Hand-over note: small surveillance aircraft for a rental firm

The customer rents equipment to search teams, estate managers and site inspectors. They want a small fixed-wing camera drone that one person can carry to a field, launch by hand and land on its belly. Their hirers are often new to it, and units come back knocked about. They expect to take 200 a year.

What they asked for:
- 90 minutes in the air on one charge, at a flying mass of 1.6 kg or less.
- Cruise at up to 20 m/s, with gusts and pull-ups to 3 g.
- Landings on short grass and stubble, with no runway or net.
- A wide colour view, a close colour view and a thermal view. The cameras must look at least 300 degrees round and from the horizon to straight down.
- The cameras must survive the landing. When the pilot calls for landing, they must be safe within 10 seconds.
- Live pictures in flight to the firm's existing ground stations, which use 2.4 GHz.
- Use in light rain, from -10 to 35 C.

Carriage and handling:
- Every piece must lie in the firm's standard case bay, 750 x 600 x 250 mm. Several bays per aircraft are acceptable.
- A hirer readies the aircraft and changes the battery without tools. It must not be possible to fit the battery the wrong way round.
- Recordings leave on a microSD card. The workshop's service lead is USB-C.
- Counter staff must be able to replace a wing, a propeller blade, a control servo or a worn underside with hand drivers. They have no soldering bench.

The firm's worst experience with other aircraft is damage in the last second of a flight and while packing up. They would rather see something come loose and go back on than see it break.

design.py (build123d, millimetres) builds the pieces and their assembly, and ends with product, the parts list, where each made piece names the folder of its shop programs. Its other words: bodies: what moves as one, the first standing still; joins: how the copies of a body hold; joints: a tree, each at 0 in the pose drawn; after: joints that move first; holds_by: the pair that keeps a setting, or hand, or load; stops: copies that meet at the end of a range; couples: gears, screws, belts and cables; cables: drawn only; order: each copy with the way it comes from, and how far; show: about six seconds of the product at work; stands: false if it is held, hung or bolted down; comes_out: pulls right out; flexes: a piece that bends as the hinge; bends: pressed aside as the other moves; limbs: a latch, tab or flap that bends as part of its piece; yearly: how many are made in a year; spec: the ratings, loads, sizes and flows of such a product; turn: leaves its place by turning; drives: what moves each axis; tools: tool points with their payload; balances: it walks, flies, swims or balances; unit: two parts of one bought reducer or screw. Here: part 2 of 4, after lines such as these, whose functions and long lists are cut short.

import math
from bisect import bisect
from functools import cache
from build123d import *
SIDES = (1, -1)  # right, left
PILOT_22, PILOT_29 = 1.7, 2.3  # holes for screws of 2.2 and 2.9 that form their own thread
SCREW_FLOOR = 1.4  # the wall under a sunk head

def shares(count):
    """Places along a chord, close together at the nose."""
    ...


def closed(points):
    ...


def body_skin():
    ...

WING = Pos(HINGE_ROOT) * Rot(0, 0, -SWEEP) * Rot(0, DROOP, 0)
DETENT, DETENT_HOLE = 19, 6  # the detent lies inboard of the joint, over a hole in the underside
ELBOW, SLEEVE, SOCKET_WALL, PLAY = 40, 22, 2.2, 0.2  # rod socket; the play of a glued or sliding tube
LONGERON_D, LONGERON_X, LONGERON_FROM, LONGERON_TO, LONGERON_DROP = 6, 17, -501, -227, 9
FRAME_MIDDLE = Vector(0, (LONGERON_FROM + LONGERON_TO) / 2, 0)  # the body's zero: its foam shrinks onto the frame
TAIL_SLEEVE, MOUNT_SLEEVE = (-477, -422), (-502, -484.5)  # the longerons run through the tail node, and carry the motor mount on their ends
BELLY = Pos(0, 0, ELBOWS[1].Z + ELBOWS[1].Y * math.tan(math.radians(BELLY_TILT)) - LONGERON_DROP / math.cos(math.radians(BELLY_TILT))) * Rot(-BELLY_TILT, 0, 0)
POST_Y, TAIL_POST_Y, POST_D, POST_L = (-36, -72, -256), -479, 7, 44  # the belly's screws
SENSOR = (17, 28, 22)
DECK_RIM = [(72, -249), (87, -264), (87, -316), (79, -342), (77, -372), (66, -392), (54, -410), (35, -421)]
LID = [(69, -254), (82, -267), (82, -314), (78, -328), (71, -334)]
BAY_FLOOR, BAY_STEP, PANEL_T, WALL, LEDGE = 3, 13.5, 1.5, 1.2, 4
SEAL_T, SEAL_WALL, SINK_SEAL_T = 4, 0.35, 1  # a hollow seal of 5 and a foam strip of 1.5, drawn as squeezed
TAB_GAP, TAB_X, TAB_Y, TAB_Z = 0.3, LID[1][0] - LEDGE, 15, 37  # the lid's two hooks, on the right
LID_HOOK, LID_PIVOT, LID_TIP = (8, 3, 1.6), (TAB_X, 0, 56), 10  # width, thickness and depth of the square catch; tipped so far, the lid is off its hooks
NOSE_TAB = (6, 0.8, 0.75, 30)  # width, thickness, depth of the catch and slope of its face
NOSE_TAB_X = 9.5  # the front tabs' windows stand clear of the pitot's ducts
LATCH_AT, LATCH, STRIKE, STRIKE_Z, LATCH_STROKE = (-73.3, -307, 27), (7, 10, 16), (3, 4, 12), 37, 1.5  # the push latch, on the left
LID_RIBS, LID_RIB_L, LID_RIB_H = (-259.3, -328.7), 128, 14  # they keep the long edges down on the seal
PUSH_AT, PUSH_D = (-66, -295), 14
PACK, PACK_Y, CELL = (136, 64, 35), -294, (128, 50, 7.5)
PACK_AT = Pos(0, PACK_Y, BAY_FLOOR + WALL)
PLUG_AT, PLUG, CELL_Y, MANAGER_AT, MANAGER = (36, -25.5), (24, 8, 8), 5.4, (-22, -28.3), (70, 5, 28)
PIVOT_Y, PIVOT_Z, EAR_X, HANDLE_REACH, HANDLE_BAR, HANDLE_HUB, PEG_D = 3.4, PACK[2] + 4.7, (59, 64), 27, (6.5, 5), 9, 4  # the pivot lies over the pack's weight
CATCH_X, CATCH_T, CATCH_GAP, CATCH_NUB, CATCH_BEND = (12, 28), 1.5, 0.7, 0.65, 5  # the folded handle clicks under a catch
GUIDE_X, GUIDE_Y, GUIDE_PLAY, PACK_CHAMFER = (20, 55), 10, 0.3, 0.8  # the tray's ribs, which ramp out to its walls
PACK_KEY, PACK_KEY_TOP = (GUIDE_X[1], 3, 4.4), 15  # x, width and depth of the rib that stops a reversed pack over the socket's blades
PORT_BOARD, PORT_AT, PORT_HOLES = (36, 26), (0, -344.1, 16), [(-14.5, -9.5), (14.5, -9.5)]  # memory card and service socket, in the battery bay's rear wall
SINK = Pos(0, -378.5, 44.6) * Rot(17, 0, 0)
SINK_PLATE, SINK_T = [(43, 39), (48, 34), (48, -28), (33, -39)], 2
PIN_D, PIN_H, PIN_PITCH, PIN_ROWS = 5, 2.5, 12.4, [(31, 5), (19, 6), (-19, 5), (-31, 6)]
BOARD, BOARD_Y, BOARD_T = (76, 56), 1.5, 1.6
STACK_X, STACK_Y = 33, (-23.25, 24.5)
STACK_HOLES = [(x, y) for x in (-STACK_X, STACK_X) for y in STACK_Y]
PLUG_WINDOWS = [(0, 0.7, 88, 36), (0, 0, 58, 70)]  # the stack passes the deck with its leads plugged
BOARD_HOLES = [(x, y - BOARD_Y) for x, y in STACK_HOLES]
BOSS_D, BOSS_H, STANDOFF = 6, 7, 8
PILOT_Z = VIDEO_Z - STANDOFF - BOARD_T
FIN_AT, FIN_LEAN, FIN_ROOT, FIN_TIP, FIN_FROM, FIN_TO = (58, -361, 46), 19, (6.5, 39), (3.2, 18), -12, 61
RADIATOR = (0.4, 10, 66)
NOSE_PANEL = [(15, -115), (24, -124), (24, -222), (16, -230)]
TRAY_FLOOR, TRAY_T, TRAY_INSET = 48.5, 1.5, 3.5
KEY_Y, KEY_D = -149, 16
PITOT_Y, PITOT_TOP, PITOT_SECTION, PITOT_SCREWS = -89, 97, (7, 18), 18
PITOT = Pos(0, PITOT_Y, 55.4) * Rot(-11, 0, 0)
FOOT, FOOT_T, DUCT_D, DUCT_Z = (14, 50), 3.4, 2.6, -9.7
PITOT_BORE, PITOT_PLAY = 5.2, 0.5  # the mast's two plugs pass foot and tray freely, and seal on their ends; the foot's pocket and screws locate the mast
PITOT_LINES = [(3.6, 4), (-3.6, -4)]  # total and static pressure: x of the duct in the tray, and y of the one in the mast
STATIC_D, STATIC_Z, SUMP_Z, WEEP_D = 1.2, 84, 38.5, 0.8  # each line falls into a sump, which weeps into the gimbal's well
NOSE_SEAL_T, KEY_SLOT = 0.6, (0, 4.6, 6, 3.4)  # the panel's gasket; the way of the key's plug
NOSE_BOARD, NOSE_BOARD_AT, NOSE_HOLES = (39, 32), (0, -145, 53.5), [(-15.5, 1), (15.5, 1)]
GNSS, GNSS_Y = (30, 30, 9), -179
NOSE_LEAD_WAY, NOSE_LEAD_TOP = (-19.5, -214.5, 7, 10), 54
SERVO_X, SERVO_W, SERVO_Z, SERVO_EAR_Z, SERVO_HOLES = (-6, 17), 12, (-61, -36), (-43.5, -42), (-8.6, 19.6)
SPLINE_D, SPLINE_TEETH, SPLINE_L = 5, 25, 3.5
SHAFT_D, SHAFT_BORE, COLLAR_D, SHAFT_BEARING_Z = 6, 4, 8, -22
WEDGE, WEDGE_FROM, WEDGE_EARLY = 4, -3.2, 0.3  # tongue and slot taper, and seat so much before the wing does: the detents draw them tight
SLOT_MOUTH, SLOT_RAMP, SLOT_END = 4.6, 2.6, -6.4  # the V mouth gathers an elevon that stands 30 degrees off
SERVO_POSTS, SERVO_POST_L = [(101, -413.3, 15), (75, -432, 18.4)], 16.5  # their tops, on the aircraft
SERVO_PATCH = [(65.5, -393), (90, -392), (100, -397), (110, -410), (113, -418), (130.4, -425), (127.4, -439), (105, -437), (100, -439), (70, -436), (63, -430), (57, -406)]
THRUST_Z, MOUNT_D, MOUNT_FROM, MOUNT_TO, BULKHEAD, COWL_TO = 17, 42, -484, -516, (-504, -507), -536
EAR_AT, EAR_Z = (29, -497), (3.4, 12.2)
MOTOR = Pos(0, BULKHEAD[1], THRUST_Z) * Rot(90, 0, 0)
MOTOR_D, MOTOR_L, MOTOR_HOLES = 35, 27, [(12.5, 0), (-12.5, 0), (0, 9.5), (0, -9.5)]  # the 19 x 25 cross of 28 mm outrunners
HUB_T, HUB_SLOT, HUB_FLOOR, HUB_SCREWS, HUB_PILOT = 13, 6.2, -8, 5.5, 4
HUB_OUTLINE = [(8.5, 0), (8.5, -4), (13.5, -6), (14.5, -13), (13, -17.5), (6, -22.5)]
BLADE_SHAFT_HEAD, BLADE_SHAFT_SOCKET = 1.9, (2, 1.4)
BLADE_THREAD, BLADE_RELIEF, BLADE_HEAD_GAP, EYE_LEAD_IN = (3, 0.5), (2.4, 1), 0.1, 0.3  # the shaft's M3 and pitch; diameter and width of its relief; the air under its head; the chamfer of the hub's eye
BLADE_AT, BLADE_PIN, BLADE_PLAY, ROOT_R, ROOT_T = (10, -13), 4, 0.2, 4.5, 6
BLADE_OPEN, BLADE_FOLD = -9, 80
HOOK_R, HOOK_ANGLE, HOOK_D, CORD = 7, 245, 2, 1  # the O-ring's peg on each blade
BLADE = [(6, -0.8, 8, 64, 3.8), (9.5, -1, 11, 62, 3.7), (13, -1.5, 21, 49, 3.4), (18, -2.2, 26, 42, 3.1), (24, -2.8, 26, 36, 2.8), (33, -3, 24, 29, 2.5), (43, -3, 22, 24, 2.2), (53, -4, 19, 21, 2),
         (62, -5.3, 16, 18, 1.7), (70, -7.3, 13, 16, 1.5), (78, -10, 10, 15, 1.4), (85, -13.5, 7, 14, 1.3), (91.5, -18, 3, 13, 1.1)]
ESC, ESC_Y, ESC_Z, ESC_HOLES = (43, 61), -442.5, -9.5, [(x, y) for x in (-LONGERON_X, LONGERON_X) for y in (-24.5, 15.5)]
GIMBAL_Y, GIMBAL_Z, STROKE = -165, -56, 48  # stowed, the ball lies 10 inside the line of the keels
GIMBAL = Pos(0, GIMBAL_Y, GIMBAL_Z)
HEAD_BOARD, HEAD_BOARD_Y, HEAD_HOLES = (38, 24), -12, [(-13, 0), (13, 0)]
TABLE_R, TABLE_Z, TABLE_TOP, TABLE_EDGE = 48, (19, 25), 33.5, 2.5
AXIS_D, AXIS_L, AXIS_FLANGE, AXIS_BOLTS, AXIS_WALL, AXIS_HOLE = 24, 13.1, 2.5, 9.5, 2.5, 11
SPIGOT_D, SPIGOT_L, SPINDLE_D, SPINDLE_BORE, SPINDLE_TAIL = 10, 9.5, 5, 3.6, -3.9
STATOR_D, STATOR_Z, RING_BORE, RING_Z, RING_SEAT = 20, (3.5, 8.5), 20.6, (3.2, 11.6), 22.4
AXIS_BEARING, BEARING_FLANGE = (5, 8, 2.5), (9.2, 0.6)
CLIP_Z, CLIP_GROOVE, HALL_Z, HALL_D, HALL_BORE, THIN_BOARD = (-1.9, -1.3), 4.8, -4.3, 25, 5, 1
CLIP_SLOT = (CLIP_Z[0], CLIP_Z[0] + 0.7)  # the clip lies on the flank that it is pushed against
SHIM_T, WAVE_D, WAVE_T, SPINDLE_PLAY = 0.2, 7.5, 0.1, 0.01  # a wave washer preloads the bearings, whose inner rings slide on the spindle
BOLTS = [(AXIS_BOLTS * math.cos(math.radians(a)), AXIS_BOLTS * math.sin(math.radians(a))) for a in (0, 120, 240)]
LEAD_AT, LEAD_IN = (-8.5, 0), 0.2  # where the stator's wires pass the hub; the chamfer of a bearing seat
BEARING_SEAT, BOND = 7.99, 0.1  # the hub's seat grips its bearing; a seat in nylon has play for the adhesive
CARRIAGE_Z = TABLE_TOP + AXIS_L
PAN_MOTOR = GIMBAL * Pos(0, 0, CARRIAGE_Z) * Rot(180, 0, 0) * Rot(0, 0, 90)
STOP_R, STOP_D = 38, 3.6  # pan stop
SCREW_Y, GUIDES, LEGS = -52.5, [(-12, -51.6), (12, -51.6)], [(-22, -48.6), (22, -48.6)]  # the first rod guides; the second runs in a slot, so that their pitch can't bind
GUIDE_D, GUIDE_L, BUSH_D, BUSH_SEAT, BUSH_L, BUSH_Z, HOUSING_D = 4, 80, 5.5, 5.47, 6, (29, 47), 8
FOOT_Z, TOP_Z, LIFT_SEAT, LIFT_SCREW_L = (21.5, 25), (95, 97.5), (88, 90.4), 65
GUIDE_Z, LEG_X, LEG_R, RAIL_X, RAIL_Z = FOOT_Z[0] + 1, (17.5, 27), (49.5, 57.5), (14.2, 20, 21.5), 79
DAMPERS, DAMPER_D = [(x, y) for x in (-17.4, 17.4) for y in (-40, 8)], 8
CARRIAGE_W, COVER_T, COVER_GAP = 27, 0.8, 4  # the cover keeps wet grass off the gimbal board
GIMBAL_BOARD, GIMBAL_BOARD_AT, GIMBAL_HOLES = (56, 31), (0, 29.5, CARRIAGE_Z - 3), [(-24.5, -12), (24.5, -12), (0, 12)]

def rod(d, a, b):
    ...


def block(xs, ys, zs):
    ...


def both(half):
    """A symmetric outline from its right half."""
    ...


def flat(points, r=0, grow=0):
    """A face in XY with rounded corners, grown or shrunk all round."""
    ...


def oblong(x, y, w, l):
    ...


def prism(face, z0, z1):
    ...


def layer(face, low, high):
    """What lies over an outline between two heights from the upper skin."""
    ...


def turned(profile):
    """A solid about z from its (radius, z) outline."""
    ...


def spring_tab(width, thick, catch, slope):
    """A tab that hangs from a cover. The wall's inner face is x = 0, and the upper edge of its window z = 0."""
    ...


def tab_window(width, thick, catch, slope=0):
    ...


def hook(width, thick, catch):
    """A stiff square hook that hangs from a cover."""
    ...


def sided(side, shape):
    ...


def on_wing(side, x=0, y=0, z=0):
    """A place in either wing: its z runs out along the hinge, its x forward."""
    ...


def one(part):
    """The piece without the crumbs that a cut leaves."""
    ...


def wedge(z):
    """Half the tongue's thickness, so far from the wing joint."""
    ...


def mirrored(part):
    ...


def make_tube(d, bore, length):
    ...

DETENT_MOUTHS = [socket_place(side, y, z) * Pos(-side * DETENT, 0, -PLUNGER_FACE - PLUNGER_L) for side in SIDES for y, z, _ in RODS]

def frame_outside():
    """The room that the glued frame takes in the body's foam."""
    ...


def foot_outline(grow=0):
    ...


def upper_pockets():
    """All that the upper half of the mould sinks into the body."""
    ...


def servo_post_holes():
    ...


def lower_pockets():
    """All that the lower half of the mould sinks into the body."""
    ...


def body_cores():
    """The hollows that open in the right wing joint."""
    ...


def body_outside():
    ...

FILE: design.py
@cache
def make_body():
    with BuildPart() as body, Locations(-FRAME_MIDDLE):
        add(body_outside())
        add(upper_pockets(), mode=Mode.SUBTRACT)
        add(servo_post_holes(), mode=Mode.SUBTRACT)
        add(frame_outside(), mode=Mode.SUBTRACT)
        add(lower_pockets(), mode=Mode.SUBTRACT)
        add([sided(side, core) for core in body_cores() for side in SIDES], mode=Mode.SUBTRACT)
        add([place * rod(DETENT_HOLE, (0, 0, 0.4), (0, 0, -15)) for place in DETENT_MOUTHS], mode=Mode.SUBTRACT)
    return one(body.part)


# ---- Deck, lid and battery
def fin_place(side):
    return Pos(side * FIN_AT[0], *FIN_AT[1:]) * Rot(0, side * FIN_LEAN, 0)


def fin_blade(grow=0):
    ends = [(FIN_FROM, *FIN_ROOT), (FIN_TO, *FIN_TIP)]
    return Solid.make_loft([Wire([Edge.make_ellipse(chord / 2 + grow, thick / 2 + grow, Plane((0, 0, z), x_dir=(0, 1, 0), z_dir=(0, 0, 1)))]) for z, thick, chord in ends], ruled=True)


def radiator_shape():
    return block((-RADIATOR[0] / 2, RADIATOR[0] / 2), (-RADIATOR[1] / 2, RADIATOR[1] / 2), (FIN_FROM - 3, FIN_FROM - 3 + RADIATOR[2]))


def make_fin():
    with BuildPart() as fin:
        add(fin_blade())
        add(radiator_shape(), mode=Mode.SUBTRACT)
    return fin.part


def make_radiator():
    with BuildPart() as radiator:
        add(radiator_shape())
    return radiator.part


LID_TABS = [Pos(TAB_X, PACK_Y + way * TAB_Y, TAB_Z) for way in (1, -1)]
HANDLE, CATCH_Y = PACK_AT * Pos(0, PIVOT_Y, PIVOT_Z), HANDLE_REACH - HANDLE_BAR[0] - CATCH_GAP


def guide_rib(pack, wall, low, high):
    """A rib along x, from the pack's face to the tray's wall; its top ramps up from low to high."""
    outline = [(pack + GUIDE_PLAY, BAY_FLOOR + 0.5), (wall + 0.5, BAY_FLOOR + 0.5), (wall + 0.5, high), (wall, high), (pack + GUIDE_PLAY, low)]
    return Solid.extrude(Face(Wire.make_polygon([(x, -0.7, z) for x, z in outline])), (0, 1.4, 0))


def pack_key(back, grow, z0, z1):
    """The key, or so much more round it, from so far ahead of the pack's rear face."""
    x, width, depth = PACK_KEY
    return block((x - width / 2 - grow, x + width / 2 + grow), (back - PACK[1] / 2, depth + grow - PACK[1] / 2), (z0, z1))


@cache
def make_deck():
    """The rim round lid and heat sink, with the battery tray and the board cradle under it."""
    with BuildPart() as deck:
        add(layer(flat(both(DECK_RIM), 3), -PANEL_T, 0))
        add(layer(flat(both(LID), 3, 1.6), -PANEL_T - SEAL_T - WALL, -0.7))
        add(layer(flat(both(LID), 3, WALL - LEDGE), -70, -3) & block((-99, 99), (-400, -200), (BAY_FLOOR, 90)))
        add(SINK * prism(flat(both(SINK_PLATE), 2, 1.6), -6, 3) & layer(flat(both(DECK_RIM), 3, -0.5), -20, -0.7))
        with Locations(SINK):
            add([block((side * 39, side * 40.5), (y - 5, y + 5), (PILOT_Z - 2.5, -4)) for side in SIDES for y in STACK_Y])
            add([block((side * 29.5, side * 40.5), (y - 4, y + 4), (PILOT_Z - 2.5, PILOT_Z)) for side in SIDES for y in STACK_Y])
        add([fin_place(side) * prism(flat(oblong(0, 0, 8.5, 38), 4), -9, 12) & layer(flat(oblong(side * 58, -361, 20, 44)), -20, -1) for side in SIDES])
        add(layer(flat(both(LID), 3, 0.25), -PANEL_T - SEAL_T, 5), mode=Mode.SUBTRACT)
        add(prism(flat(both(LID), 2, -LEDGE), BAY_FLOOR + WALL, 80), mode=Mode.SUBTRACT)
        with Locations(SINK):
            add(prism(flat(both(SINK_PLATE), 2, 0.3), -SINK_T - SINK_SEAL_T, 9), mode=Mode.SUBTRACT)
            add(prism(flat(oblong(0, BOARD_Y, BOARD[0] + 2, BOARD[1] + 4), 2), PILOT_Z, 0), mode=Mode.SUBTRACT)
            add([prism(flat(oblong(*window), 1), -7, 0) for window in PLUG_WINDOWS], mode=Mode.SUBTRACT)
            add([rod(2.8, (x, y, PILOT_Z), (x, y, PILOT_Z - 3)) for x, y in STACK_HOLES], mode=Mode.SUBTRACT)
        add([fin_place(side) * fin_blade(0.15) for side in SIDES], mode=Mode.SUBTRACT)
        # Guides for the battery, the pegs that its handle locks on, the socket's window, the lid's catches and the windows that save weight
        for side in SIDES:
            add([Pos(side * x, PACK_Y) * Rot(0, 0, way * 90) * guide_rib(PACK[1] / 2, PACK_Y - LID[-1][1] - LEDGE, 26, 34) for x in GUIDE_X for way in (1, -1)])
            add([Pos(0, PACK_Y + way * GUIDE_Y) * Rot(0, 0, 90 - side * 90) * guide_rib(PACK[0] / 2, TAB_X, 16, 36) for way in (1, -1)])
            add(HANDLE * rod(PEG_D, (side * 69.6, 0, 0), (side * 78.6, 0, 0)))
        add(PACK_AT * pack_key(-4.5, 0, -0.5, PACK_KEY_TOP - BAY_FLOOR - WALL))
        # The port board stands on two posts, its mouths in a window of the rear wall
        with Locations(PORT_AT[:2]):
            add([rod(5, (x, y, BAY_FLOOR), (x, y, PORT_AT[2])) for x, y in PORT_HOLES])
            add([block((x - 0.6, x + 0.6), (y, PORT_BOARD[1] / 2 + 0.5), (BAY_FLOOR, PORT_AT[2] - 2)) for x, y in PORT_HOLES])
            add([rod(PILOT_22, (x, y, PORT_AT[2] - 7), (x, y, PORT_AT[2])) for x, y in PORT_HOLES], mode=Mode.SUBTRACT)
            add(block((-PORT_BOARD[0] / 2 - 0.3, PORT_BOARD[0] / 2 + 0.3), (0, PORT_BOARD[1] / 2 + 2), (PORT_AT[2], PORT_AT[2] + 6.8)), mode=Mode.SUBTRACT)
        add(PACK_AT * prism(flat(oblong(*PLUG_AT, PLUG[0] + 0.2, PLUG[1] + 0.2)), -3, 1), mode=Mode.SUBTRACT)
        add([place * tab_window(*LID_HOOK) for place in LID_TABS], mode=Mode.SUBTRACT)
        with Locations(LATCH_AT):
            add(prism(flat(oblong(-0.3, 0, LATCH[0] + 3, LATCH[1] + 2.4)), -WALL, LATCH[2] - 3))
            add(prism(flat(oblong(0, 0, LATCH[0] + PLAY, LATCH[1] + PLAY)), 0, LATCH[2]), mode=Mode.SUBTRACT)
        add([prism(flat(oblong(x, PACK_Y + 6, 36, 40), 4), 0, 8) for x in (-42, 0, 42)], mode=Mode.SUBTRACT)
        add([Plane.XZ * prism(flat(oblong(x, 27, 28, 34), 4), 255, 258.2) for x in (-37.5, 0, 37.5)], mode=Mode.SUBTRACT)
    return one(deck.part)


@cache
def make_lid():
    with BuildPart() as lid:
        add(layer(flat(both(LID), 3), -PANEL_T, 0))
        below = layer(flat(both(LID), 3, -1), -30, -0.7)
        add([place * hook(*LID_HOOK) & below for place in LID_TABS])
        add([layer(flat(oblong(0, y, LID_RIB_L, WALL)), -PANEL_T - LID_RIB_H, -0.7) for y in LID_RIBS])
        add(rod(7.6, (*LATCH_AT[:2], LATCH_AT[2] + LATCH[2] + 2.5), (*LATCH_AT[:2], 60)) & below)
        add(prism(flat(oblong(*LATCH_AT[:2], STRIKE[0] + PLAY, STRIKE[1] + PLAY)), STRIKE_Z, STRIKE_Z + STRIKE[2]), mode=Mode.SUBTRACT)
        add(layer(Pos(*PUSH_AT) * Face(Wire.make_circle(PUSH_D / 2)), -0.4, 2), mode=Mode.SUBTRACT)
    return one(lid.part)


def make_lid_seal():
    with BuildPart() as seal:
        add(layer(flat(both(LID), 3, -0.4), -PANEL_T - SEAL_T, -PANEL_T))
        add(prism(flat(both(LID), 2, 0.6 - LEDGE), 0, 90), mode=Mode.SUBTRACT)
        hollow = layer(flat(both(LID), 3, -0.4 - SEAL_WALL), SEAL_WALL - PANEL_T - SEAL_T, -PANEL_T - SEAL_WALL)
        add(hollow.cut(prism(flat(both(LID), 2, 0.6 + SEAL_WALL - LEDGE), 0, 90)), mode=Mode.SUBTRACT)
    return seal.part


def make_sink_seal():
    with BuildPart() as seal:
        extrude(flat(both(SINK_PLATE), 2, -0.3) - flat(both(SINK_PLATE), 1, -3.3), amount=SINK_SEAL_T)
    return seal.part


def make_lid_latch():
    with BuildPart() as latch:
        add(make_slab(*LATCH))
        add(prism(flat(oblong(0, 0, STRIKE[0] + 2, STRIKE[1] + 0.4)), STRIKE_Z - LATCH_AT[2] - LATCH_STROKE, LATCH[2]), mode=Mode.SUBTRACT)
    return latch.part


def pack_outline(grow=0):
    return flat(oblong(0, 0, *PACK[:2]), 3 + grow, grow)


def make_battery_case():
    with BuildPart() as case:
        extrude(pack_outline(), amount=PACK[2] - WALL)
        chamfer(case.faces().sort_by(Axis.Z)[0].edges(), PACK_CHAMFER)
        add(prism(pack_outline(-WALL), WALL, PACK[2]), mode=Mode.SUBTRACT)
        groove = PACK_KEY_TOP - BAY_FLOOR
        add(pack_key(0.9, 2 * GUIDE_PLAY + WALL, 0.5, groove + WALL))
        add(pack_key(-1, 2 * GUIDE_PLAY, -1, groove), mode=Mode.SUBTRACT)
        add(block((-PACK[0] / 2 + 0.5, PACK[0] / 2 - 0.5), (-20.8, -19.8), (0.5, 5)))
        add(prism(flat(oblong(*PLUG_AT, PLUG[0] + 0.2, PLUG[1] + 0.2)), -1, 2), mode=Mode.SUBTRACT)
    return case.part


def make_battery_cover():
    with BuildPart() as cover:
        add(prism(pack_outline(), PACK[2] - WALL, PACK[2]))
        add(prism(pack_outline(-WALL - 0.15) & flat(oblong(0, -26, 140, 11)), PACK[2] - 2.4, PACK[2] - 0.5))
        top, face = PACK[2] - PIVOT_Z, HANDLE_BAR[1] / 2
        nub = [(CATCH_Y, face - CATCH_GAP + 0.05), (CATCH_Y + CATCH_GAP + CATCH_NUB, face + CATCH_NUB + 0.05), (CATCH_Y, face + 2.1)]
        for side in SIDES:
            with Locations(Pos(0, PIVOT_Y, PIVOT_Z) * Rot(0, 0, 90 - side * 90)):
                add([block(EAR_X, (-4, 4), (top - 0.5, 0)), rod(8, (EAR_X[0], 0, 0), (EAR_X[1], 0, 0))])
                add(Solid.extrude(Face(Wire.make_polygon([(EAR_X[0], y, top + z) for y, z in both([(20, -0.5), (20, 0.8), (3, 5)])])), (EAR_X[1] - EAR_X[0], 0, 0)))
                add(rod(3 + BOND, (58, 0, 0), (65, 0, 0)), mode=Mode.SUBTRACT)
                add([block((CATCH_X[0] - 4, CATCH_X[0]), (CATCH_Y - 4, CATCH_Y), (top - 0.5, nub[-1][1])), block(CATCH_X, (CATCH_Y - CATCH_T, CATCH_Y), (top + 0.6, nub[-1][1]))])
                add(Solid.extrude(Face(Wire.make_polygon([(CATCH_X[1], y, z) for y, z in nub])), (-3, 0, 0)))
    return cover.part


def make_battery_handle():
    """A bail. Its hubs end in sockets that are open away from the bar: upright they pass the tray's pegs, folded either way they hold them.."""
    with BuildPart() as handle:
        inner, outer, half = EAR_X[1] + 0.3, PACK[0] / 2, HANDLE_BAR[1] / 2
        add(prism(flat(oblong(0, HANDLE_REACH / 2, 2 * outer, HANDLE_REACH), 1), -half, half) - prism(flat(oblong(0, 0, 2 * inner, 2 * (HANDLE_REACH - HANDLE_BAR[0])), 4), -3, 3))
        add([block((side * 30, side * 36), (HANDLE_REACH - 5, HANDLE_REACH - 1), (PACK[2] - PIVOT_Z, PIVOT_Z - PACK[2])) for side in SIDES])
        for side in SIDES:
            add(rod(HANDLE_HUB, (side * inner, 0, 0), (side * 73, 0, 0)))
            add([rod(3.25, (side * 63, 0, 0), (side * 68, 0, 0)), rod(PEG_D + 0.5, (side * 69.2, 0, 0), (side * 74, 0, 0))], mode=Mode.SUBTRACT)
            add(block((side * 69.2, side * 74), (-6, 0), (-PEG_D / 2 - 0.24, PEG_D / 2 + 0.24)), mode=Mode.SUBTRACT)
    return handle.part


def make_slab(w, l, h, r=0):
    with BuildPart() as slab:
        extrude(flat(oblong(0, 0, w, l), r), amount=h)
    return slab.part


def blades_of_plug():
    return [block((x - 0.4, x + 0.4), (-2, 2), (0, 6)) for x in (-8, -4, 0, 4, 8)]


def make_battery_plug():
    with BuildPart() as plug:
        add(make_slab(*PLUG))
        add(blades_of_plug(), mode=Mode.SUBTRACT)
    return plug.part


def make_battery_socket():
    with BuildPart() as socket:
        add([Pos(0, 0, -5) * make_slab(PLUG[0], PLUG[1], 5), Pos(0, 0, -5) * make_slab(PLUG[0] - 0.01, PLUG[1] + 3, 5 - WALL), *blades_of_plug()])
    return socket.part


# ---- Heat sink and boards
PINS = [((k - (count - 1) / 2) * PIN_PITCH, y) for y, count in PIN_ROWS for k in range(count)]


def make_heat_sink():
    with BuildPart() as sink:
        extrude(flat(both(SINK_PLATE), 2), amount=-SINK_T)
        with BuildSketch():
            with Locations(*PINS):
                Circle(PIN_D / 2)
        extrude(amount=PIN_H)
        with BuildSketch(Plane.XY.offset(-SINK_T)):
            with Locations(*STACK_HOLES):
                Circle(BOSS_D / 2)
        extrude(amount=-BOSS_H)
        with Locations(*(Pos(x, y, -SINK_T - BOSS_H) * Rot(180, 0, 0) for x, y in STACK_HOLES)):
            Hole(2.5 / 2, 5.5)
            Hole(2.05 / 2, 7)
    return sink.part


def make_board(size, holes, d, thick, r=2):
    with BuildPart() as board:
        with BuildSketch():
            RectangleRounded(*size, r)
            with Locations(*holes):
                Circle(d / 2, mode=Mode.SUBTRACT)
        extrude(amount=thick)
    return board.part


def make_video_board():
    return make_board(BOARD, BOARD_HOLES, 2.7, BOARD_T)


def make_autopilot_board():
    return make_board(BOARD, BOARD_HOLES, 2.7, BOARD_T)


def make_motor_board():
    return make_board(ESC, ESC_HOLES, 2.4, BOARD_T)


def make_port_board():
    return make_board(PORT_BOARD, PORT_HOLES, 2.4, BOARD_T, 1)


def make_nose_board():
    return make_board(NOSE_BOARD, NOSE_HOLES, 2.4, THIN_BOARD)


def make_gimbal_board():
    return make_board(GIMBAL_BOARD, GIMBAL_HOLES, 2.4, THIN_BOARD, 1)


def make_head_board():
    return make_board(HEAD_BOARD, HEAD_HOLES, 2.4, THIN_BOARD)


def make_hall_board():
    with BuildPart() as board:
        with BuildSketch():
            Circle(HALL_D / 2)
            Circle(HALL_BORE / 2, mode=Mode.SUBTRACT)
            with Locations(*BOLTS):
                Circle(1.1, mode=Mode.SUBTRACT)
        extrude(amount=THIN_BOARD)
    return board.part


def make_standoff():
    with BuildPart() as standoff:
        with BuildSketch():
            RegularPolygon(2.25, 6, major_radius=False)
        extrude(amount=-STANDOFF)
        add(rod(2.5, (0, 0, 0), (0, 0, 6)))
        add(rod(2.5, (0, 0, -STANDOFF), (0, 0, 5.5 - STANDOFF)), mode=Mode.SUBTRACT)
    return standoff.part


# ---- Nose
PITOT_SEAT, PITOT_SEAL_D, PITOT_SEAL_T, PITOT_SEAL_GAP = 48, 5, 1.5, 1.1  # each plug squeezes a foam washer
NOSE_TABS = [*(Pos(side * NOSE_TAB_X, NOSE_PANEL[0][1] - TRAY_INSET, 53.4) * Rot(0, 0, 90) for side in SIDES),
             *(Pos(side * (NOSE_PANEL[1][0] - TRAY_INSET), -203, 53.4) * Rot(0, 0, 90 - side * 90) for side in SIDES)]


def pitot_plugs(d, short=0):
    return [rod(d, (0, PITOT_Y + y, PITOT_SEAT + short), (0, PITOT_Y + y, 56)) for _, y in PITOT_LINES]


def pitot_ducts():
    """From each plug down into its sump, and from over the sump aside and aft to the hose."""
    ducts = []
    for x, y in PITOT_LINES:
        fork = Vector(0, PITOT_Y + y, PITOT.position.Z + (DUCT_Z - y * math.sin(math.radians(-PITOT.orientation.X))) / math.cos(math.radians(PITOT.orientation.X)))
        aside, mouth = fork + Vector(x, 0, 0), (PITOT * Pos(x, -31, DUCT_Z)).position
        ducts += [rod(DUCT_D + 0.4, (0, fork.Y, SUMP_Z), (0, fork.Y, 50)), rod(WEEP_D, (0, fork.Y, SUMP_Z - 3), (0, fork.Y, SUMP_Z + 1)),
                  rod(DUCT_D - 0.4, fork, aside), rod(DUCT_D, aside - (mouth - aside).normalized() * DUCT_D / 2, mouth)]
    return ducts

@cache
def make_nose_tray():
    with BuildPart() as tray:
        add(layer(flat(both(NOSE_PANEL), 3), -2 * WALL - NOSE_SEAL_T, -WALL - NOSE_SEAL_T))
        add(layer(flat(both(NOSE_PANEL), 2, WALL - TRAY_INSET), -30, -2.4) & block((-30, 30), (-240, -100), (TRAY_FLOOR, 90)))
        add(PITOT * prism(foot_outline(), DUCT_Z - 2.6, -FOOT_T))
        add(PITOT * block((-6.3, 6.3), (-29.5, -20), (DUCT_Z - 2.6, -FOOT_T - 0.1)))
        add([rod(DUCT_D + 3, (0, PITOT_Y + y, SUMP_Z - 1), (0, PITOT_Y + y, PITOT_SEAT - 2)) for _, y in PITOT_LINES])
        add(prism(flat(both(NOSE_PANEL), 1.5, -TRAY_INSET), TRAY_FLOOR + TRAY_T, 80), mode=Mode.SUBTRACT)
        add([rod(4.6, (x, NOSE_BOARD_AT[1] + y, TRAY_FLOOR - 1), (x, NOSE_BOARD_AT[1] + y, NOSE_BOARD_AT[2])) for x, y in NOSE_HOLES])
        add([rod(PILOT_22, (x, NOSE_BOARD_AT[1] + y, 40), (x, NOSE_BOARD_AT[1] + y, 60)) for x, y in NOSE_HOLES], mode=Mode.SUBTRACT)
        add([rod(2.3, (x, GIMBAL_Y + y, 40), (x, GIMBAL_Y + y, 52)) for x, y in DAMPERS], mode=Mode.SUBTRACT)
        add([prism(flat(oblong(0, GIMBAL_Y + SCREW_Y, 15, 13), 1), 40, 52), prism(flat(oblong(*NOSE_LEAD_WAY), 1), 40, NOSE_LEAD_TOP)], mode=Mode.SUBTRACT)
        add([PITOT * rod(4, (0, y, -FOOT_T), (0, y, -FOOT_T - 4)) for y in (-PITOT_SCREWS, PITOT_SCREWS)], mode=Mode.SUBTRACT)
        add([*pitot_plugs(PITOT_BORE), *pitot_ducts()], mode=Mode.SUBTRACT)
        add([place * tab_window(*NOSE_TAB) for place in NOSE_TABS], mode=Mode.SUBTRACT)
    return one(tray.part)


KEY = Pos(0, KEY_Y, 63.2) * Rot(-4, 0, 0)


def make_nose_panel():
    with BuildPart() as panel:
        add(layer(flat(both(NOSE_PANEL), 3), -WALL, 0))
        below = layer(flat(both(NOSE_PANEL), 3, -1), -20, -0.6)
        add([place * spring_tab(*NOSE_TAB) & below for place in NOSE_TABS])
        add(KEY * rod(KEY_D + 3, (0, 0, -2.2), (0, 0, -0.9)))
        add([KEY * rod(KEY_D + 0.3, (0, 0, -1), (0, 0, 2)), KEY * prism(flat(oblong(*KEY_SLOT), 0.5), -3, 0)], mode=Mode.SUBTRACT)
    return panel.part


def make_nose_seal():
    with BuildPart() as seal:
        add(layer(flat(both(NOSE_PANEL), 3, -0.3), -WALL - NOSE_SEAL_T, -WALL))
        add(prism(flat(both(NOSE_PANEL), 1.5, 0.3 - TRAY_INSET), 0, 90), mode=Mode.SUBTRACT)
    return seal.part


def make_power_key():
    with BuildPart() as key:
        add(turned([(0, -1), (KEY_D / 2, -1), (KEY_D / 2, 0.3), (KEY_D / 2 - 1.4, 0.3), (KEY_D / 2 - 1.4, -0.1), (4.5, -0.1), (4, 0.5), (0, 0.5)]))
    return key.part


def make_pitot_foot():
    with BuildPart() as foot:
        add(PITOT * prism(foot_outline(), -FOOT_T, 3))
        add(body_skin(), mode=Mode.INTERSECT)
        add(prism(Pos(0, PITOT_Y) * mast_section(0.1), 54, 70), mode=Mode.SUBTRACT)
        add(pitot_plugs(PITOT_BORE), mode=Mode.SUBTRACT)
        with Locations(*(PITOT * Pos(0, y, -0.8) for y in (-PITOT_SCREWS, PITOT_SCREWS))):
            add(turned([(0, 2), (2.9, 2), (2.9, 0), (1.65, -1.25), (1.65, -4), (0, -4)]), mode=Mode.SUBTRACT)
    return one(foot.part)


def mast_section(grow=0):
    return Face(Wire([Edge.make_ellipse(PITOT_SECTION[1] / 2 + grow, PITOT_SECTION[0] / 2 + grow, Plane((0, 0, 0), x_dir=(0, 1, 0), z_dir=(0, 0, 1)))]))


def make_pitot_mast():
    with BuildPart() as mast:
        add(prism(Pos(0, PITOT_Y) * mast_section(), 54, PITOT_TOP))
        fillet(mast.edges().sort_by(Axis.Z)[-1], 0.8)
        add(pitot_plugs(PITOT_BORE - PITOT_PLAY, PITOT_SEAL_GAP))
        total, static = (PITOT_Y + y for _, y in PITOT_LINES)
        add([rod(DUCT_D, (0, total, 47), (0, total, PITOT_TOP - 3)), rod(DUCT_D - 0.4, (0, total, PITOT_TOP - 4.6), (0, total + 8, PITOT_TOP - 6.6))], mode=Mode.SUBTRACT)  # the inlet slopes out, and sheds drops
        add([rod(DUCT_D, (0, static, 47), (0, static, STATIC_Z + 1.5)), rod(STATIC_D, (-5, static, STATIC_Z), (5, static, STATIC_Z))], mode=Mode.SUBTRACT)  # a static port in each flank
    return mast.part


def make_insert():
    with BuildPart() as insert:
        add(rod(4, (0, 0, 0), (0, 0, -4)))
        add(rod(3, (0, 0, 0), (0, 0, -4)), mode=Mode.SUBTRACT)
    return insert.part


def make_gnss():
    with BuildPart() as gnss:
        add([make_slab(GNSS[0], GNSS[1], 5.5, 3), make_slab(GNSS[0] - 8, GNSS[1] - 8, GNSS[2], 2)])
    return gnss.part


def make_ground_sensor():
    with BuildPart() as sensor:
        add(make_slab(*SENSOR, 2))
        add([rod(11, (0, y, 0), (0, y, 0.8)) for y in (-6.5, 6.5)], mode=Mode.SUBTRACT)
    return sensor.part


# ---- Elevon servos
def spline_points(grow=0):
    return [((r := SPLINE_D / 2 + grow - 0.25 * (k % 2)) * math.cos(math.pi * k / SPLINE_TEETH), r * math.sin(math.pi * k / SPLINE_TEETH)) for k in range(2 * SPLINE_TEETH)]


def make_servo_case():
    with BuildPart() as case:
        add(prism(flat(oblong(sum(SERVO_X) / 2, 0, SERVO_X[1] - SERVO_X[0], SERVO_W), 1), *SERVO_Z))
        add(prism(flat(oblong(sum(SERVO_X) / 2, 0, 33, SERVO_W - 2), 1), *SERVO_EAR_Z))
        add([rod(2.3, (x, 0, SERVO_Z[0]), (x, 0, SERVO_Z[1])) for x in SERVO_HOLES], mode=Mode.SUBTRACT)
        add(rod(4.1, (0, 0, SERVO_Z[1] - 5), (0, 0, SERVO_Z[1])), mode=Mode.SUBTRACT)
    return case.part


def make_servo_output():
    with BuildPart() as output:
        add([rod(4, (0, 0, SERVO_Z[1] - 5), (0, 0, SERVO_Z[1] + 0.5)), prism(flat(spline_points()), SERVO_Z[1] + 0.5, SERVO_Z[1] + 0.5 + SPLINE_L)])
        add(rod(2, (0, 0, SERVO_Z[1] - 1), (0, 0, SERVO_Z[1] + 5)), mode=Mode.SUBTRACT)
    return output.part


SHAFT_FROM = SERVO_Z[1] + 0.8
SHAFT_WEB = (SERVO_Z[1] + 0.5 + SPLINE_L, SERVO_Z[1] + 2.5 + SPLINE_L)


def servo_shaft_profile():
    return [(COLLAR_D / 2, SHAFT_FROM), (COLLAR_D / 2, SHAFT_BEARING_Z - 6), (3.4, SHAFT_BEARING_Z - 6), (3.4, SHAFT_BEARING_Z), (SHAFT_D / 2, SHAFT_BEARING_Z), (SHAFT_D / 2, -0.3), (SHAFT_D / 2 - 0.3, 0)]


def slot_flank():
    """Half width and z of the coupling's slot: the V mouth, then the taper."""
    return [(SLOT_MOUTH / 2, 0), *((wedge(z - WEDGE_EARLY), z) for z in (-SLOT_RAMP, SLOT_END))]


def make_servo_shaft():
    """Splined on the servo, slotted for the elevon's tongue, and hollow for the screw.."""
    with BuildPart() as shaft:
        with BuildSketch(Plane.XZ):
            add(flat([(0, SHAFT_FROM), *servo_shaft_profile(), (0, 0)]))
        revolve(axis=Axis.Z)
        add([prism(flat(spline_points(0.02)), SHAFT_FROM, SHAFT_WEB[0]), rod(2.2, (0, 0, SHAFT_FROM), (0, 0, 0)), rod(SHAFT_BORE, (0, 0, SHAFT_WEB[1]), (0, 0, 0))], mode=Mode.SUBTRACT)
        with BuildSketch(Plane.YZ):
            add(flat(both(slot_flank())))
            with Locations((0, SLOT_END)):
                Circle(slot_flank()[-1][0])
        extrude(amount=SHAFT_D, both=True, mode=Mode.SUBTRACT)
    return shaft.part


def fairing():
    """The cone round the servo's shaft."""
    return turned([(0, -38), (8.5, -38), (8, -24), (6.8, -14), (4.8, -0.2), (0, -0.2)]) & block((-20, 20), (-6.4, 20), (-50, 0))


@cache
def make_right_servo_cover():
    """The servo's cover, which also carries the servo and the shaft's bearing."""
    with BuildPart() as dome:
        add(block((-15, 26), (-12, 10.5), (-62, -27)))
        fillet(dome.edges(), 8)
    with BuildPart() as cover:
        add(layer(flat(SERVO_PATCH, 1.5), -WALL, 0.2))
        add((on_wing(1) * dome.part).cut(layer(flat(oblong(85, -415, 70, 70)), -30, -0.6)) & prism(flat(SERVO_PATCH, 1.5, -0.3), 8, 50))
        with Locations(on_wing(1)):
            add(fairing())
            add([block((x - 2.3, x + 2.3), (-3, 8.5), (SERVO_EAR_Z[1], SERVO_Z[1] + 0.5)) for x in SERVO_HOLES])
            add(block((SERVO_X[0] - 0.3, SERVO_X[1] + 0.3), (-9, SERVO_W / 2 + 0.4), (-70, SERVO_Z[1] + 0.4)), mode=Mode.SUBTRACT)
            add(block((-11.5, 22.5), (-9, SERVO_W / 2 + 0.4), (-70, SERVO_EAR_Z[1])), mode=Mode.SUBTRACT)
            add(turned([(0, -40), (5.3, -40), (5.3, SHAFT_BEARING_Z - 1), (5 + BOND / 2, SHAFT_BEARING_Z), (5 + BOND / 2, SHAFT_BEARING_Z + 3), (4.3, SHAFT_BEARING_Z + 3), (4.3, -16), (3.4, -15), (3.4, 1), (0, 1)]), mode=Mode.SUBTRACT)
            add([rod(PILOT_22, (x, 0, SERVO_EAR_Z[1]), (x, 0, SERVO_Z[1] + 0.5)) for x in SERVO_HOLES], mode=Mode.SUBTRACT)
        add(WING * block((-0.2, 20), (-30, 30), (-30, 30)), mode=Mode.SUBTRACT)
        with Locations(*SERVO_POSTS):  # two screws, so that the user takes the servo out with its cover
            add(rod(POST_D - 0.4, (0, 0, 0), (0, 0, SCREW_FLOOR + 0.6)))
            add([rod(d, (0, 0, low), (0, 0, high)) for d, low, high in ((4.6, SCREW_FLOOR, 12), (2.5, -1, 3), (POST_D + 0.5, -12, 0))], mode=Mode.SUBTRACT)
    return one(cover.part)


def make_servo_post():
    with BuildPart() as post:
        add(turned([(0, 0), (POST_D / 2, 0), (POST_D / 2, 0.6 - SERVO_POST_L), (POST_D / 2 - 0.6, -SERVO_POST_L), (0, -SERVO_POST_L)]))
        add(rod(PILOT_22, (0, 0, 0), (0, 0, -7)), mode=Mode.SUBTRACT)
    return post.part


def make_left_servo_cover():
    return mirrored(make_right_servo_cover())


# ---- Propeller drive
def cowl(wall=0):
    """The guard under the motor, which carries the belly's line on."""
    sections = []
    for y, half, bottom in ((BULKHEAD[0] + 0.6 + wall, MOUNT_D / 2 - 0.1, -14), (-520, MOUNT_D / 2 - 0.1, -11), (COWL_TO - wall, 16.5, -7)):
        points = []
        for k in range(13):
            c, s = math.cos(math.pi * k / 12), math.sin(math.pi * k / 12)
            reach = (abs(c) ** 3.4 + s ** 3.4) ** (-1 / 3.4)
            points.append((c * reach * (half - wall), y, THRUST_Z - s * reach * (THRUST_Z - bottom - wall)))
        sections.append(closed(points))
    return Solid.make_loft(sections)


def make_motor_mount():
    with BuildPart() as mount:
        add(cowl())
        add(Pos(0, 0, 0.1) * cowl(1.4), mode=Mode.SUBTRACT)
        with BuildSketch(Plane.YZ):
            Polygon((-519, 30), (-540, 30), (-540, -3), (COWL_TO, -2), (-523, THRUST_Z - 2), (-519, THRUST_Z - 1), align=None)
        extrude(amount=30, both=True, mode=Mode.SUBTRACT)
        add(rod(MOUNT_D, (0, MOUNT_FROM, THRUST_Z), (0, MOUNT_TO, THRUST_Z)))
        add([prism(flat([(side * x, EAR_AT[1] + y) for x, y in ((19.8, 11), (EAR_AT[0] + 4, 3.5), (EAR_AT[0] + 4, -3.5), (19.8, -11))], 1.5), EAR_Z[1], EAR_Z[1] + 2) for side in SIDES])
        add([rod(MOUNT_D - 3, (0, a, THRUST_Z), (0, b, THRUST_Z)) for a, b in ((MOUNT_FROM, BULKHEAD[0]), (BULKHEAD[1], MOUNT_TO - 1))], mode=Mode.SUBTRACT)
        with Locations(BELLY):  # sleeves on the longerons
            add([rod(MOUNT_D - 2 * LONGERON_X + 1.4, *((side * LONGERON_X, y, 0) for y in (MOUNT_SLEEVE[0] - 2, MOUNT_SLEEVE[1]))) for side in SIDES])
            add([rod(LONGERON_D + BOND, *((side * LONGERON_X, y, 0) for y in (MOUNT_SLEEVE[0], MOUNT_FROM + 2))) for side in SIDES], mode=Mode.SUBTRACT)
            add([Solid.make_cone(LONGERON_D / 2 + 0.5, LONGERON_D / 2, 0.5, Plane((side * LONGERON_X, MOUNT_SLEEVE[1], 0), z_dir=(0, -1, 0))) for side in SIDES], mode=Mode.SUBTRACT)
        with Locations(MOTOR):
            add([rod(3.4, (x, y, -4), (x, y, 1)) for x, y in MOTOR_HOLES] + [rod(8, (0, 0, -4), (0, 0, 1))], mode=Mode.SUBTRACT)
            add([rod(7, (x, y, -4), (x, y, 1)) for x in (-10, 10) for y in (-10.5, 10.5)], mode=Mode.SUBTRACT)  # cooling air
        add(block((-6, 6), (MOUNT_TO - 1, MOUNT_FROM), (-6, 1.5)), mode=Mode.SUBTRACT)  # the motor's leads
        add([rod(3.2, (side * EAR_AT[0], EAR_AT[1], 0), (side * EAR_AT[0], EAR_AT[1], 20)) for side in SIDES], mode=Mode.SUBTRACT)
    return one(mount.part)


def make_motor_stator():
    with BuildPart() as stator:
        add(turned([(2.05, 0), (15, 0), (15.5, 4), (12, 5), (5, 5), (5, 9), (14, 9), (14, 21), (2.05, 21)]))
        add([rod(3, (x, y, 0), (x, y, 4)) for x, y in MOTOR_HOLES], mode=Mode.SUBTRACT)
    return stator.part


def make_motor_bell():
    r = MOTOR_D / 2
    with BuildPart() as bell:
        add(turned([(0, 0.2), (2, 0.2), (2, 21.1), (4, 21.1), (4, 22), (14.4, 22), (14.4, 6), (r, 6), (r, MOTOR_L - 2), (r - 1, MOTOR_L - 1), (9, MOTOR_L), (HUB_PILOT / 2, MOTOR_L), (HUB_PILOT / 2, MOTOR_L + 3), (0, MOTOR_L + 3)]))
        with PolarLocations(12.3, 8, 22.5):
            add([rod(4, (0, 0, 21.5), (0, 0, MOTOR_L)), block((0, 6), (-2.5, 2.5), (MOTOR_L - 3, MOTOR_L))], mode=Mode.SUBTRACT)  # the vents run out through the rim
        add([rod(2.5, (side * HUB_SCREWS, 0, MOTOR_L - 4.5), (side * HUB_SCREWS, 0, MOTOR_L)) for side in SIDES], mode=Mode.SUBTRACT)
    return bell.part


def hub_face():
    face = flat(both(HUB_OUTLINE))
    return face.fillet_2d(2.2, [v for v in face.vertices() if v.Y < -1 and abs(v.X) > 5 and not (abs(v.X) > 13 and v.Y > -7)])


def make_hub():
    with BuildPart() as hub:
        extrude(hub_face(), amount=HUB_T / 2, both=True)
        add(block((-20, 20), (-30, HUB_FLOOR), (-HUB_SLOT / 2, HUB_SLOT / 2)), mode=Mode.SUBTRACT)
        add(rod(HUB_PILOT, (0, 1, 0), (0, HUB_FLOOR, 0)), mode=Mode.SUBTRACT)
        for side in SIDES:
            x = side * BLADE_AT[0]
            add([rod(2.7, (side * HUB_SCREWS, 1, 0), (side * HUB_SCREWS, HUB_FLOOR, 0)), rod(4.8, (side * HUB_SCREWS, HUB_FLOOR + 3, 0), (side * HUB_SCREWS, HUB_FLOOR, 0))], mode=Mode.SUBTRACT)
            add([rod(BLADE_PIN, (x, BLADE_AT[1], 0), (x, BLADE_AT[1], HUB_T)), rod(BLADE_THREAD[0], (x, BLADE_AT[1], 0), (x, BLADE_AT[1], -HUB_T))], mode=Mode.SUBTRACT)
        chamfer([eye.edge() for eye in hub.faces().sort_by(Axis.Z)[-1].inner_wires()], EYE_LEAD_IN)
    return hub.part


BLADE_SHOULDER = -(HUB_T + HUB_SLOT) / 2
BLADE_THREAD_END = BLADE_SHOULDER - BLADE_RELIEF[1]


def blade_shaft_profile():
    r, crest = BLADE_PIN / 2 - 0.01, BLADE_THREAD[0] / 2
    return [(crest - 0.35, -HUB_T), (crest, 0.35 - HUB_T), (crest, BLADE_SHOULDER), (r, BLADE_SHOULDER), (r, BLADE_HEAD_GAP), (2.6, BLADE_HEAD_GAP), (2.6, BLADE_SHAFT_HEAD - 0.4), (2.2, BLADE_SHAFT_HEAD)]


def make_blade_shaft():
    """A shoulder screw. It tightens on the hub's lower cheek, at 0.8 N m at most, so the fork stays open and the blade free."""
    with BuildPart() as shaft:
        add(turned([(0, -HUB_T), *blade_shaft_profile(), (0, BLADE_SHAFT_HEAD)]))
        with BuildSketch(Plane.XY.offset(BLADE_THREAD_END)):
            Circle(BLADE_PIN / 2)
            Circle(BLADE_RELIEF[0] / 2, mode=Mode.SUBTRACT)
        extrude(amount=BLADE_RELIEF[1], mode=Mode.SUBTRACT)
        with BuildSketch(Plane.XY.offset(BLADE_SHAFT_HEAD)):
            RegularPolygon(BLADE_SHAFT_SOCKET[0] / 2, 6, major_radius=False)
        extrude(amount=-BLADE_SHAFT_SOCKET[1], mode=Mode.SUBTRACT)
    return shaft.part


def blade_chord(x, y, chord, pitch):
    """Leading and trailing point of a blade's section."""
    half = Vector(0, math.sin(math.radians(pitch)), math.cos(math.radians(pitch))) * chord / 2
    return Vector(x, y, 0) + half, Vector(x, y, 0) - half


def blade_section(x, y, chord, pitch, thick):
    lead, trail = blade_chord(x, y, chord, pitch)
    up = Vector(0, math.cos(math.radians(pitch)), -math.sin(math.radians(pitch)))
    half = lambda s: 5 * (thick - 0.3) * (0.2969 * math.sqrt(s) - 0.126 * s - 0.3516 * s ** 2 + 0.2843 * s ** 3 - 0.1036 * s ** 4) + 0.4 * s
    side = lambda way: [lead + (trail - lead) * s + up * (way * half(s) + 0.1 * chord * s * (1 - s)) for s in shares(7)]
    return closed(side(1)[::-1] + side(-1)[1:])


@cache
def blade_loft():
    return Solid.make_loft([blade_section(*row) for row in BLADE])


HOOK = (HOOK_R * math.cos(math.radians(HOOK_ANGLE)), HOOK_R * math.sin(math.radians(HOOK_ANGLE)))
HEEL_R = HUB_FLOOR - BLADE_AT[1] - HOOK_R * math.sin(math.radians(HOOK_ANGLE - BLADE_FOLD))  # the heel meets the hub's floor when the blade is folded


@cache
def make_blade():
    """Built about its pivot. The shoulder stops it past its running angle, the heel stops it folded."""
    turn, floor = math.radians(BLADE_OPEN), HUB_FLOOR - BLADE_AT[1]
    shoulder = [(x, (floor + x * math.sin(turn)) / math.cos(turn)) for x in (2.6, 0.4)]
    with BuildPart() as blade:
        add(blade_loft())
        with BuildSketch():
            Circle(ROOT_R)
            Polygon((0, -ROOT_R + 0.3), (5, -3.8), (8, -3), (8, 2), (5, 3.2), *shoulder, (0, 4), align=None)
        extrude(amount=ROOT_T / 2, both=True)
        add(rod(2 * HEEL_R, (*HOOK, -ROOT_T / 2), (*HOOK, -1)))
        add(rod(HOOK_D, (*HOOK, -2), (*HOOK, ROOT_T / 2)))
        add(rod(BLADE_PIN + BLADE_PLAY, (0, 0, -5), (0, 0, 5)), mode=Mode.SUBTRACT)
    return blade.part


def make_blade_ring():
    """The O-ring, stretched between the two blades' pegs."""
    with BuildPart() as ring:
        x, r = BLADE_AT[0] + HOOK[0], (HOOK_D + CORD) / 2
        path = Wire([Edge.make_line((-x, r), (x, r)), Edge.make_three_point_arc((x, r), (x + r, 0), (x, -r)), Edge.make_line((x, -r), (-x, -r)), Edge.make_three_point_arc((-x, -r), (-x - r, 0), (-x, r))])
        add(Solid.sweep(Face(Wire.make_circle(CORD / 2, Plane(path @ 0, z_dir=path % 0))), path))
    return ring.part


# ---- Gimbal: axis motors
def axis_hub_profile():
    r = SPIGOT_D / 2
    return [(AXIS_D / 2, 0), (AXIS_D / 2, AXIS_FLANGE), (r + 0.8, AXIS_FLANGE), (r + 0.8, STATOR_Z[0]), (r, STATOR_Z[0]), (r, SPIGOT_L - 0.3), (r - 0.3, SPIGOT_L)]


def make_axis_hub():
    seat = BEARING_SEAT / 2
    with BuildPart() as hub:
        with BuildSketch(Plane.XZ):
            add(flat([(seat, LEAD_IN), (seat + LEAD_IN, 0), *axis_hub_profile(), (seat + LEAD_IN, SPIGOT_L), (seat, SPIGOT_L - LEAD_IN)]))
        revolve(axis=Axis.Z)
        add([rod(2, (x, y, 0), (x, y, AXIS_FLANGE)) for x, y in BOLTS] + [rod(2, (*LEAD_AT, 0), (*LEAD_AT, AXIS_FLANGE))], mode=Mode.SUBTRACT)
    return hub.part


def spindle_profile():
    r, seat, groove = (SPINDLE_D - SPINDLE_PLAY) / 2, SPIGOT_L + BEARING_FLANGE[1], CLIP_SLOT
    return [(r - 0.2, SPINDLE_TAIL), (r, SPINDLE_TAIL + 0.2), (r, groove[0]), (CLIP_GROOVE / 2, groove[0]), (CLIP_GROOVE / 2, groove[1]), (r, groove[1]), (r, seat), (r + 0.4, seat),
            (r + 0.4, AXIS_L - AXIS_FLANGE), (RING_SEAT / 2, AXIS_L - AXIS_FLANGE), (RING_SEAT / 2, RING_Z[1]), (AXIS_D / 2, RING_Z[1]), (AXIS_D / 2, AXIS_L)]


def make_axis_spindle():
    with BuildPart() as spindle:
        with BuildSketch(Plane.XZ):
            add(flat([(SPINDLE_BORE / 2, SPINDLE_TAIL), *spindle_profile(), (SPINDLE_BORE / 2, AXIS_L)]))
        revolve(axis=Axis.Z)
        add([rod(2, (x, y, AXIS_L - AXIS_FLANGE), (x, y, AXIS_L)) for x, y in BOLTS], mode=Mode.SUBTRACT)
    return spindle.part


def make_axis_stator():
    with BuildPart() as stator:
        add(turned([(SPIGOT_D / 2 + 0.02, STATOR_Z[0]), (STATOR_D / 2, STATOR_Z[0]), (STATOR_D / 2, STATOR_Z[1]), (SPIGOT_D / 2 + 0.02, STATOR_Z[1])]))
        with PolarLocations(STATOR_D / 2 - 1.4, 12):
            add(block((-1.6, 1.6), (-0.4, 0.4), STATOR_Z), mode=Mode.SUBTRACT)
    return stator.part


def make_axis_rotor():
    with BuildPart() as rotor:
        add(turned([(RING_BORE / 2, RING_Z[0]), (AXIS_D / 2, RING_Z[0]), (AXIS_D / 2, RING_Z[1]), (RING_SEAT / 2 + 0.02, RING_Z[1]), (RING_SEAT / 2 + 0.02, STATOR_Z[1] + 0.5), (RING_BORE / 2, STATOR_Z[1] + 0.5)]))
    return rotor.part


def ball_track(bore, outside, width, play=0):
    return Pos(0, 0, width / 3 - play) * make_tube(bore + 0.5 * (outside - bore) + 2 * play, bore, width / 3 + 2 * play)


def make_inner_ring(bore, outside, width):
    with BuildPart() as ring:
        add([make_tube(bore + 0.3 * (outside - bore), bore, width), ball_track(bore, outside, width)])
    return ring.part


def make_outer_ring(bore, outside, width, flange=None):
    with BuildPart() as ring:
        add(make_tube(outside, bore + 0.3 * (outside - bore) + 0.06, width))
        add(ball_track(bore, outside, width, 0.03), mode=Mode.SUBTRACT)
        if flange:
            add(make_tube(flange[0], outside - 0.1, flange[1]))
    return ring.part


def make_circlip():
    with BuildPart() as clip:
        add(make_tube(7, CLIP_GROOVE, CLIP_Z[1] - CLIP_Z[0]))
        add(block((1, 5), (-0.5, 0.5), (-1, 2)), mode=Mode.SUBTRACT)
    return clip.part


def make_wave_washer():
    """Bowed once, as it sits: its crown on the shim, its ends on the circlip."""
    rise, r = -BEARING_FLANGE[1] - SHIM_T - CLIP_Z[1] - WAVE_T, 3.5
    radius = (r * r + rise * rise) / (2 * rise)
    with BuildPart() as washer:
        with BuildSketch(Plane.YZ):
            with Locations((0, rise - radius)):
                Circle(radius + WAVE_T)
                Circle(radius, mode=Mode.SUBTRACT)
        extrude(amount=WAVE_D, both=True)
        add(Pos(0, 0, -1) * make_tube(WAVE_D, SPINDLE_D + 0.2, 3), mode=Mode.INTERSECT)
    return washer.part


def axis_seat():
    """What an axis motor needs of the wall that carries it: bosses for the Hall board, and the holes."""
    bosses = [rod(4.4, (x, y, -1), (x, y, HALL_Z)) for x, y in BOLTS]
    return bosses, [rod(AXIS_HOLE + BOND, (0, 0, 1), (0, 0, -6)), rod(2.6, (*LEAD_AT, 1), (*LEAD_AT, -6)), *(rod(2.3, (x, y, 1), (x, y, -6)) for x, y in BOLTS)]


# ---- Gimbal: lift
def annulus(xs, z0, z1):
    """The room behind the turntable between two x."""
    return Pos(0, 0, z0) * make_tube(2 * LEG_R[1], 2 * LEG_R[0], z1 - z0) & block(xs, (-70, 0), (z0, z1))


def make_lift_frame():
    """Two deep rails on the dampers, a bridge for the motor and the rods' upper ends, and two legs for the foot."""
    rear, front, top = SCREW_Y - 1, DAMPERS[1][1] + DAMPER_D / 2, GUIDE_Z + GUIDE_L
    rail = [(rear, RAIL_Z), (-38, RAIL_Z), (front, TOP_Z[0] - 4), (front, TOP_Z[1]), (rear, TOP_Z[1])]
    with BuildPart() as frame:
        add(prism(flat(both([(RAIL_X[2], -46.4), (RAIL_X[2], rear), (8, -57.3)])), *TOP_Z))
        for side in SIDES:
            add(block((side * RAIL_X[0], side * RAIL_X[2]), (rear, front), TOP_Z))
            add(Solid.extrude(Face(Wire.make_polygon([(side * RAIL_X[1], y, z) for y, z in rail])), (side * (RAIL_X[2] - RAIL_X[1]), 0, 0)))
            add(annulus([side * x for x in LEG_X], FOOT_Z[1], TOP_Z[1]))
        add([rod(HOUSING_D - 0.6, (x, y, BUSH_Z[1] + STROKE), (x, y, top + 1)) for x, y in GUIDES])
        add(block((-7.6, 7.6), (SCREW_Y - 4.3, SCREW_Y + 6.7), (LIFT_SEAT[0], TOP_Z[1])))
        add([block((side * 6.3, side * 10), (SCREW_Y - 2.5, SCREW_Y + 4), (TOP_Z[0] + 1, top)) for side in SIDES])
        add(block((-6.2, 6.2), (SCREW_Y - 6, SCREW_Y + 5.2), (LIFT_SEAT[1], top)), mode=Mode.SUBTRACT)
        add([rod(d, (x, SCREW_Y, 80), (x, SCREW_Y, 99)) for x, d in ((0, 4.4), (-4.5, 2.1), (4.5, 2.1))], mode=Mode.SUBTRACT)
        add([rod(GUIDE_D + BOND / 2, (x, y, 80), (x, y, top + 2)) for x, y in GUIDES], mode=Mode.SUBTRACT)
        add([rod(PILOT_22, (x, y, FOOT_Z[1]), (x, y, FOOT_Z[1] + 8)) for x, y in LEGS], mode=Mode.SUBTRACT)
        add([rod(2.3, (x, y, 90), (x, y, 99)) for x, y in DAMPERS], mode=Mode.SUBTRACT)
    return frame.part


def make_lift_foot():
    with BuildPart() as foot:
        add(annulus((-LEG_X[1], LEG_X[1]), *FOOT_Z))
        add(annulus((0.5 - LEG_X[0], LEG_X[0] - 0.5), FOOT_Z[1], BUSH_Z[0]))
        add([rod(GUIDE_D + BOND / 2, (x, y, 10), (x, y, 50)) for x, y in GUIDES] + [rod(2.5, (x, y, 10), (x, y, 40)) for x, y in LEGS], mode=Mode.SUBTRACT)
        add(rod(4.4, (0, SCREW_Y, 10), (0, SCREW_Y, 40)), mode=Mode.SUBTRACT)
    return foot.part


def make_carriage():
    top, half, wall = CARRIAGE_Z + AXIS_WALL, CARRIAGE_W / 2, -43.5
    bosses, holes = axis_seat()
    rib = [(GUIDES[0][1], BUSH_Z[0] + 2), (-36, BUSH_Z[0] + 2), (-8, CARRIAGE_Z - 6), (-8, CARRIAGE_Z + 0.4), (GUIDES[0][1], CARRIAGE_Z + 0.4)]
    with BuildPart() as carriage:
        add(prism(flat(both([(3.5, 44.5), (28, 21), (28, 14), (half, 14), (half, -45.4)]), 1.5), CARRIAGE_Z, top))
        add(prism(flat(both([(half, wall + 1), (half, -52), (4, -56.8)]), 1), BUSH_Z[0], BUSH_Z[0] + 6))
        add(block((-half, half), (wall - 1.5, wall + 1), (BUSH_Z[0] + 1, CARRIAGE_Z + 1)))
        add([rod(HOUSING_D, (x, y, BUSH_Z[0]), (x, y, BUSH_Z[1])) for x, y in GUIDES])
        add([Solid.extrude(Face(Wire.make_polygon([(side * half, y, z) for y, z in rib])), (-side * 2, 0, 0)) for side in SIDES])
        add([rod(5, (x, GIMBAL_BOARD_AT[1] + y, GIMBAL_BOARD_AT[2]), (x, GIMBAL_BOARD_AT[1] + y, top - 0.5)) for x, y in GIMBAL_HOLES])
        add(Pos(0, -STOP_R) * turned([(0, TABLE_Z[1] + 1), (STOP_D / 2, TABLE_Z[1] + 1), (STOP_D / 2, TABLE_Z[1] + 4.5), (4, CARRIAGE_Z + 1), (0, CARRIAGE_Z + 1)]))
        with Locations(GIMBAL.inverse() * PAN_MOTOR):
            add(bosses)
            add(holes, mode=Mode.SUBTRACT)
        add([rod(BUSH_SEAT, (*GUIDES[0], 20), (*GUIDES[0], 60)), rod(6.1, (0, SCREW_Y, 20), (0, SCREW_Y, 60))], mode=Mode.SUBTRACT)
        with BuildSketch(Plane.XY.offset(BUSH_Z[0])):
            with Locations(GUIDES[1]):
                SlotOverall(GUIDE_D + 1.4, GUIDE_D + PLAY)
        extrude(amount=BUSH_Z[1] - BUSH_Z[0], mode=Mode.SUBTRACT)
        add([rod(PILOT_22, (x, GIMBAL_BOARD_AT[1] + y, 40), (x, GIMBAL_BOARD_AT[1] + y, 60)) for x, y in GIMBAL_HOLES], mode=Mode.SUBTRACT)
        add(prism(flat(oblong(0, -23, 16, 16), 3), 40, 60), mode=Mode.SUBTRACT)
    return carriage.part
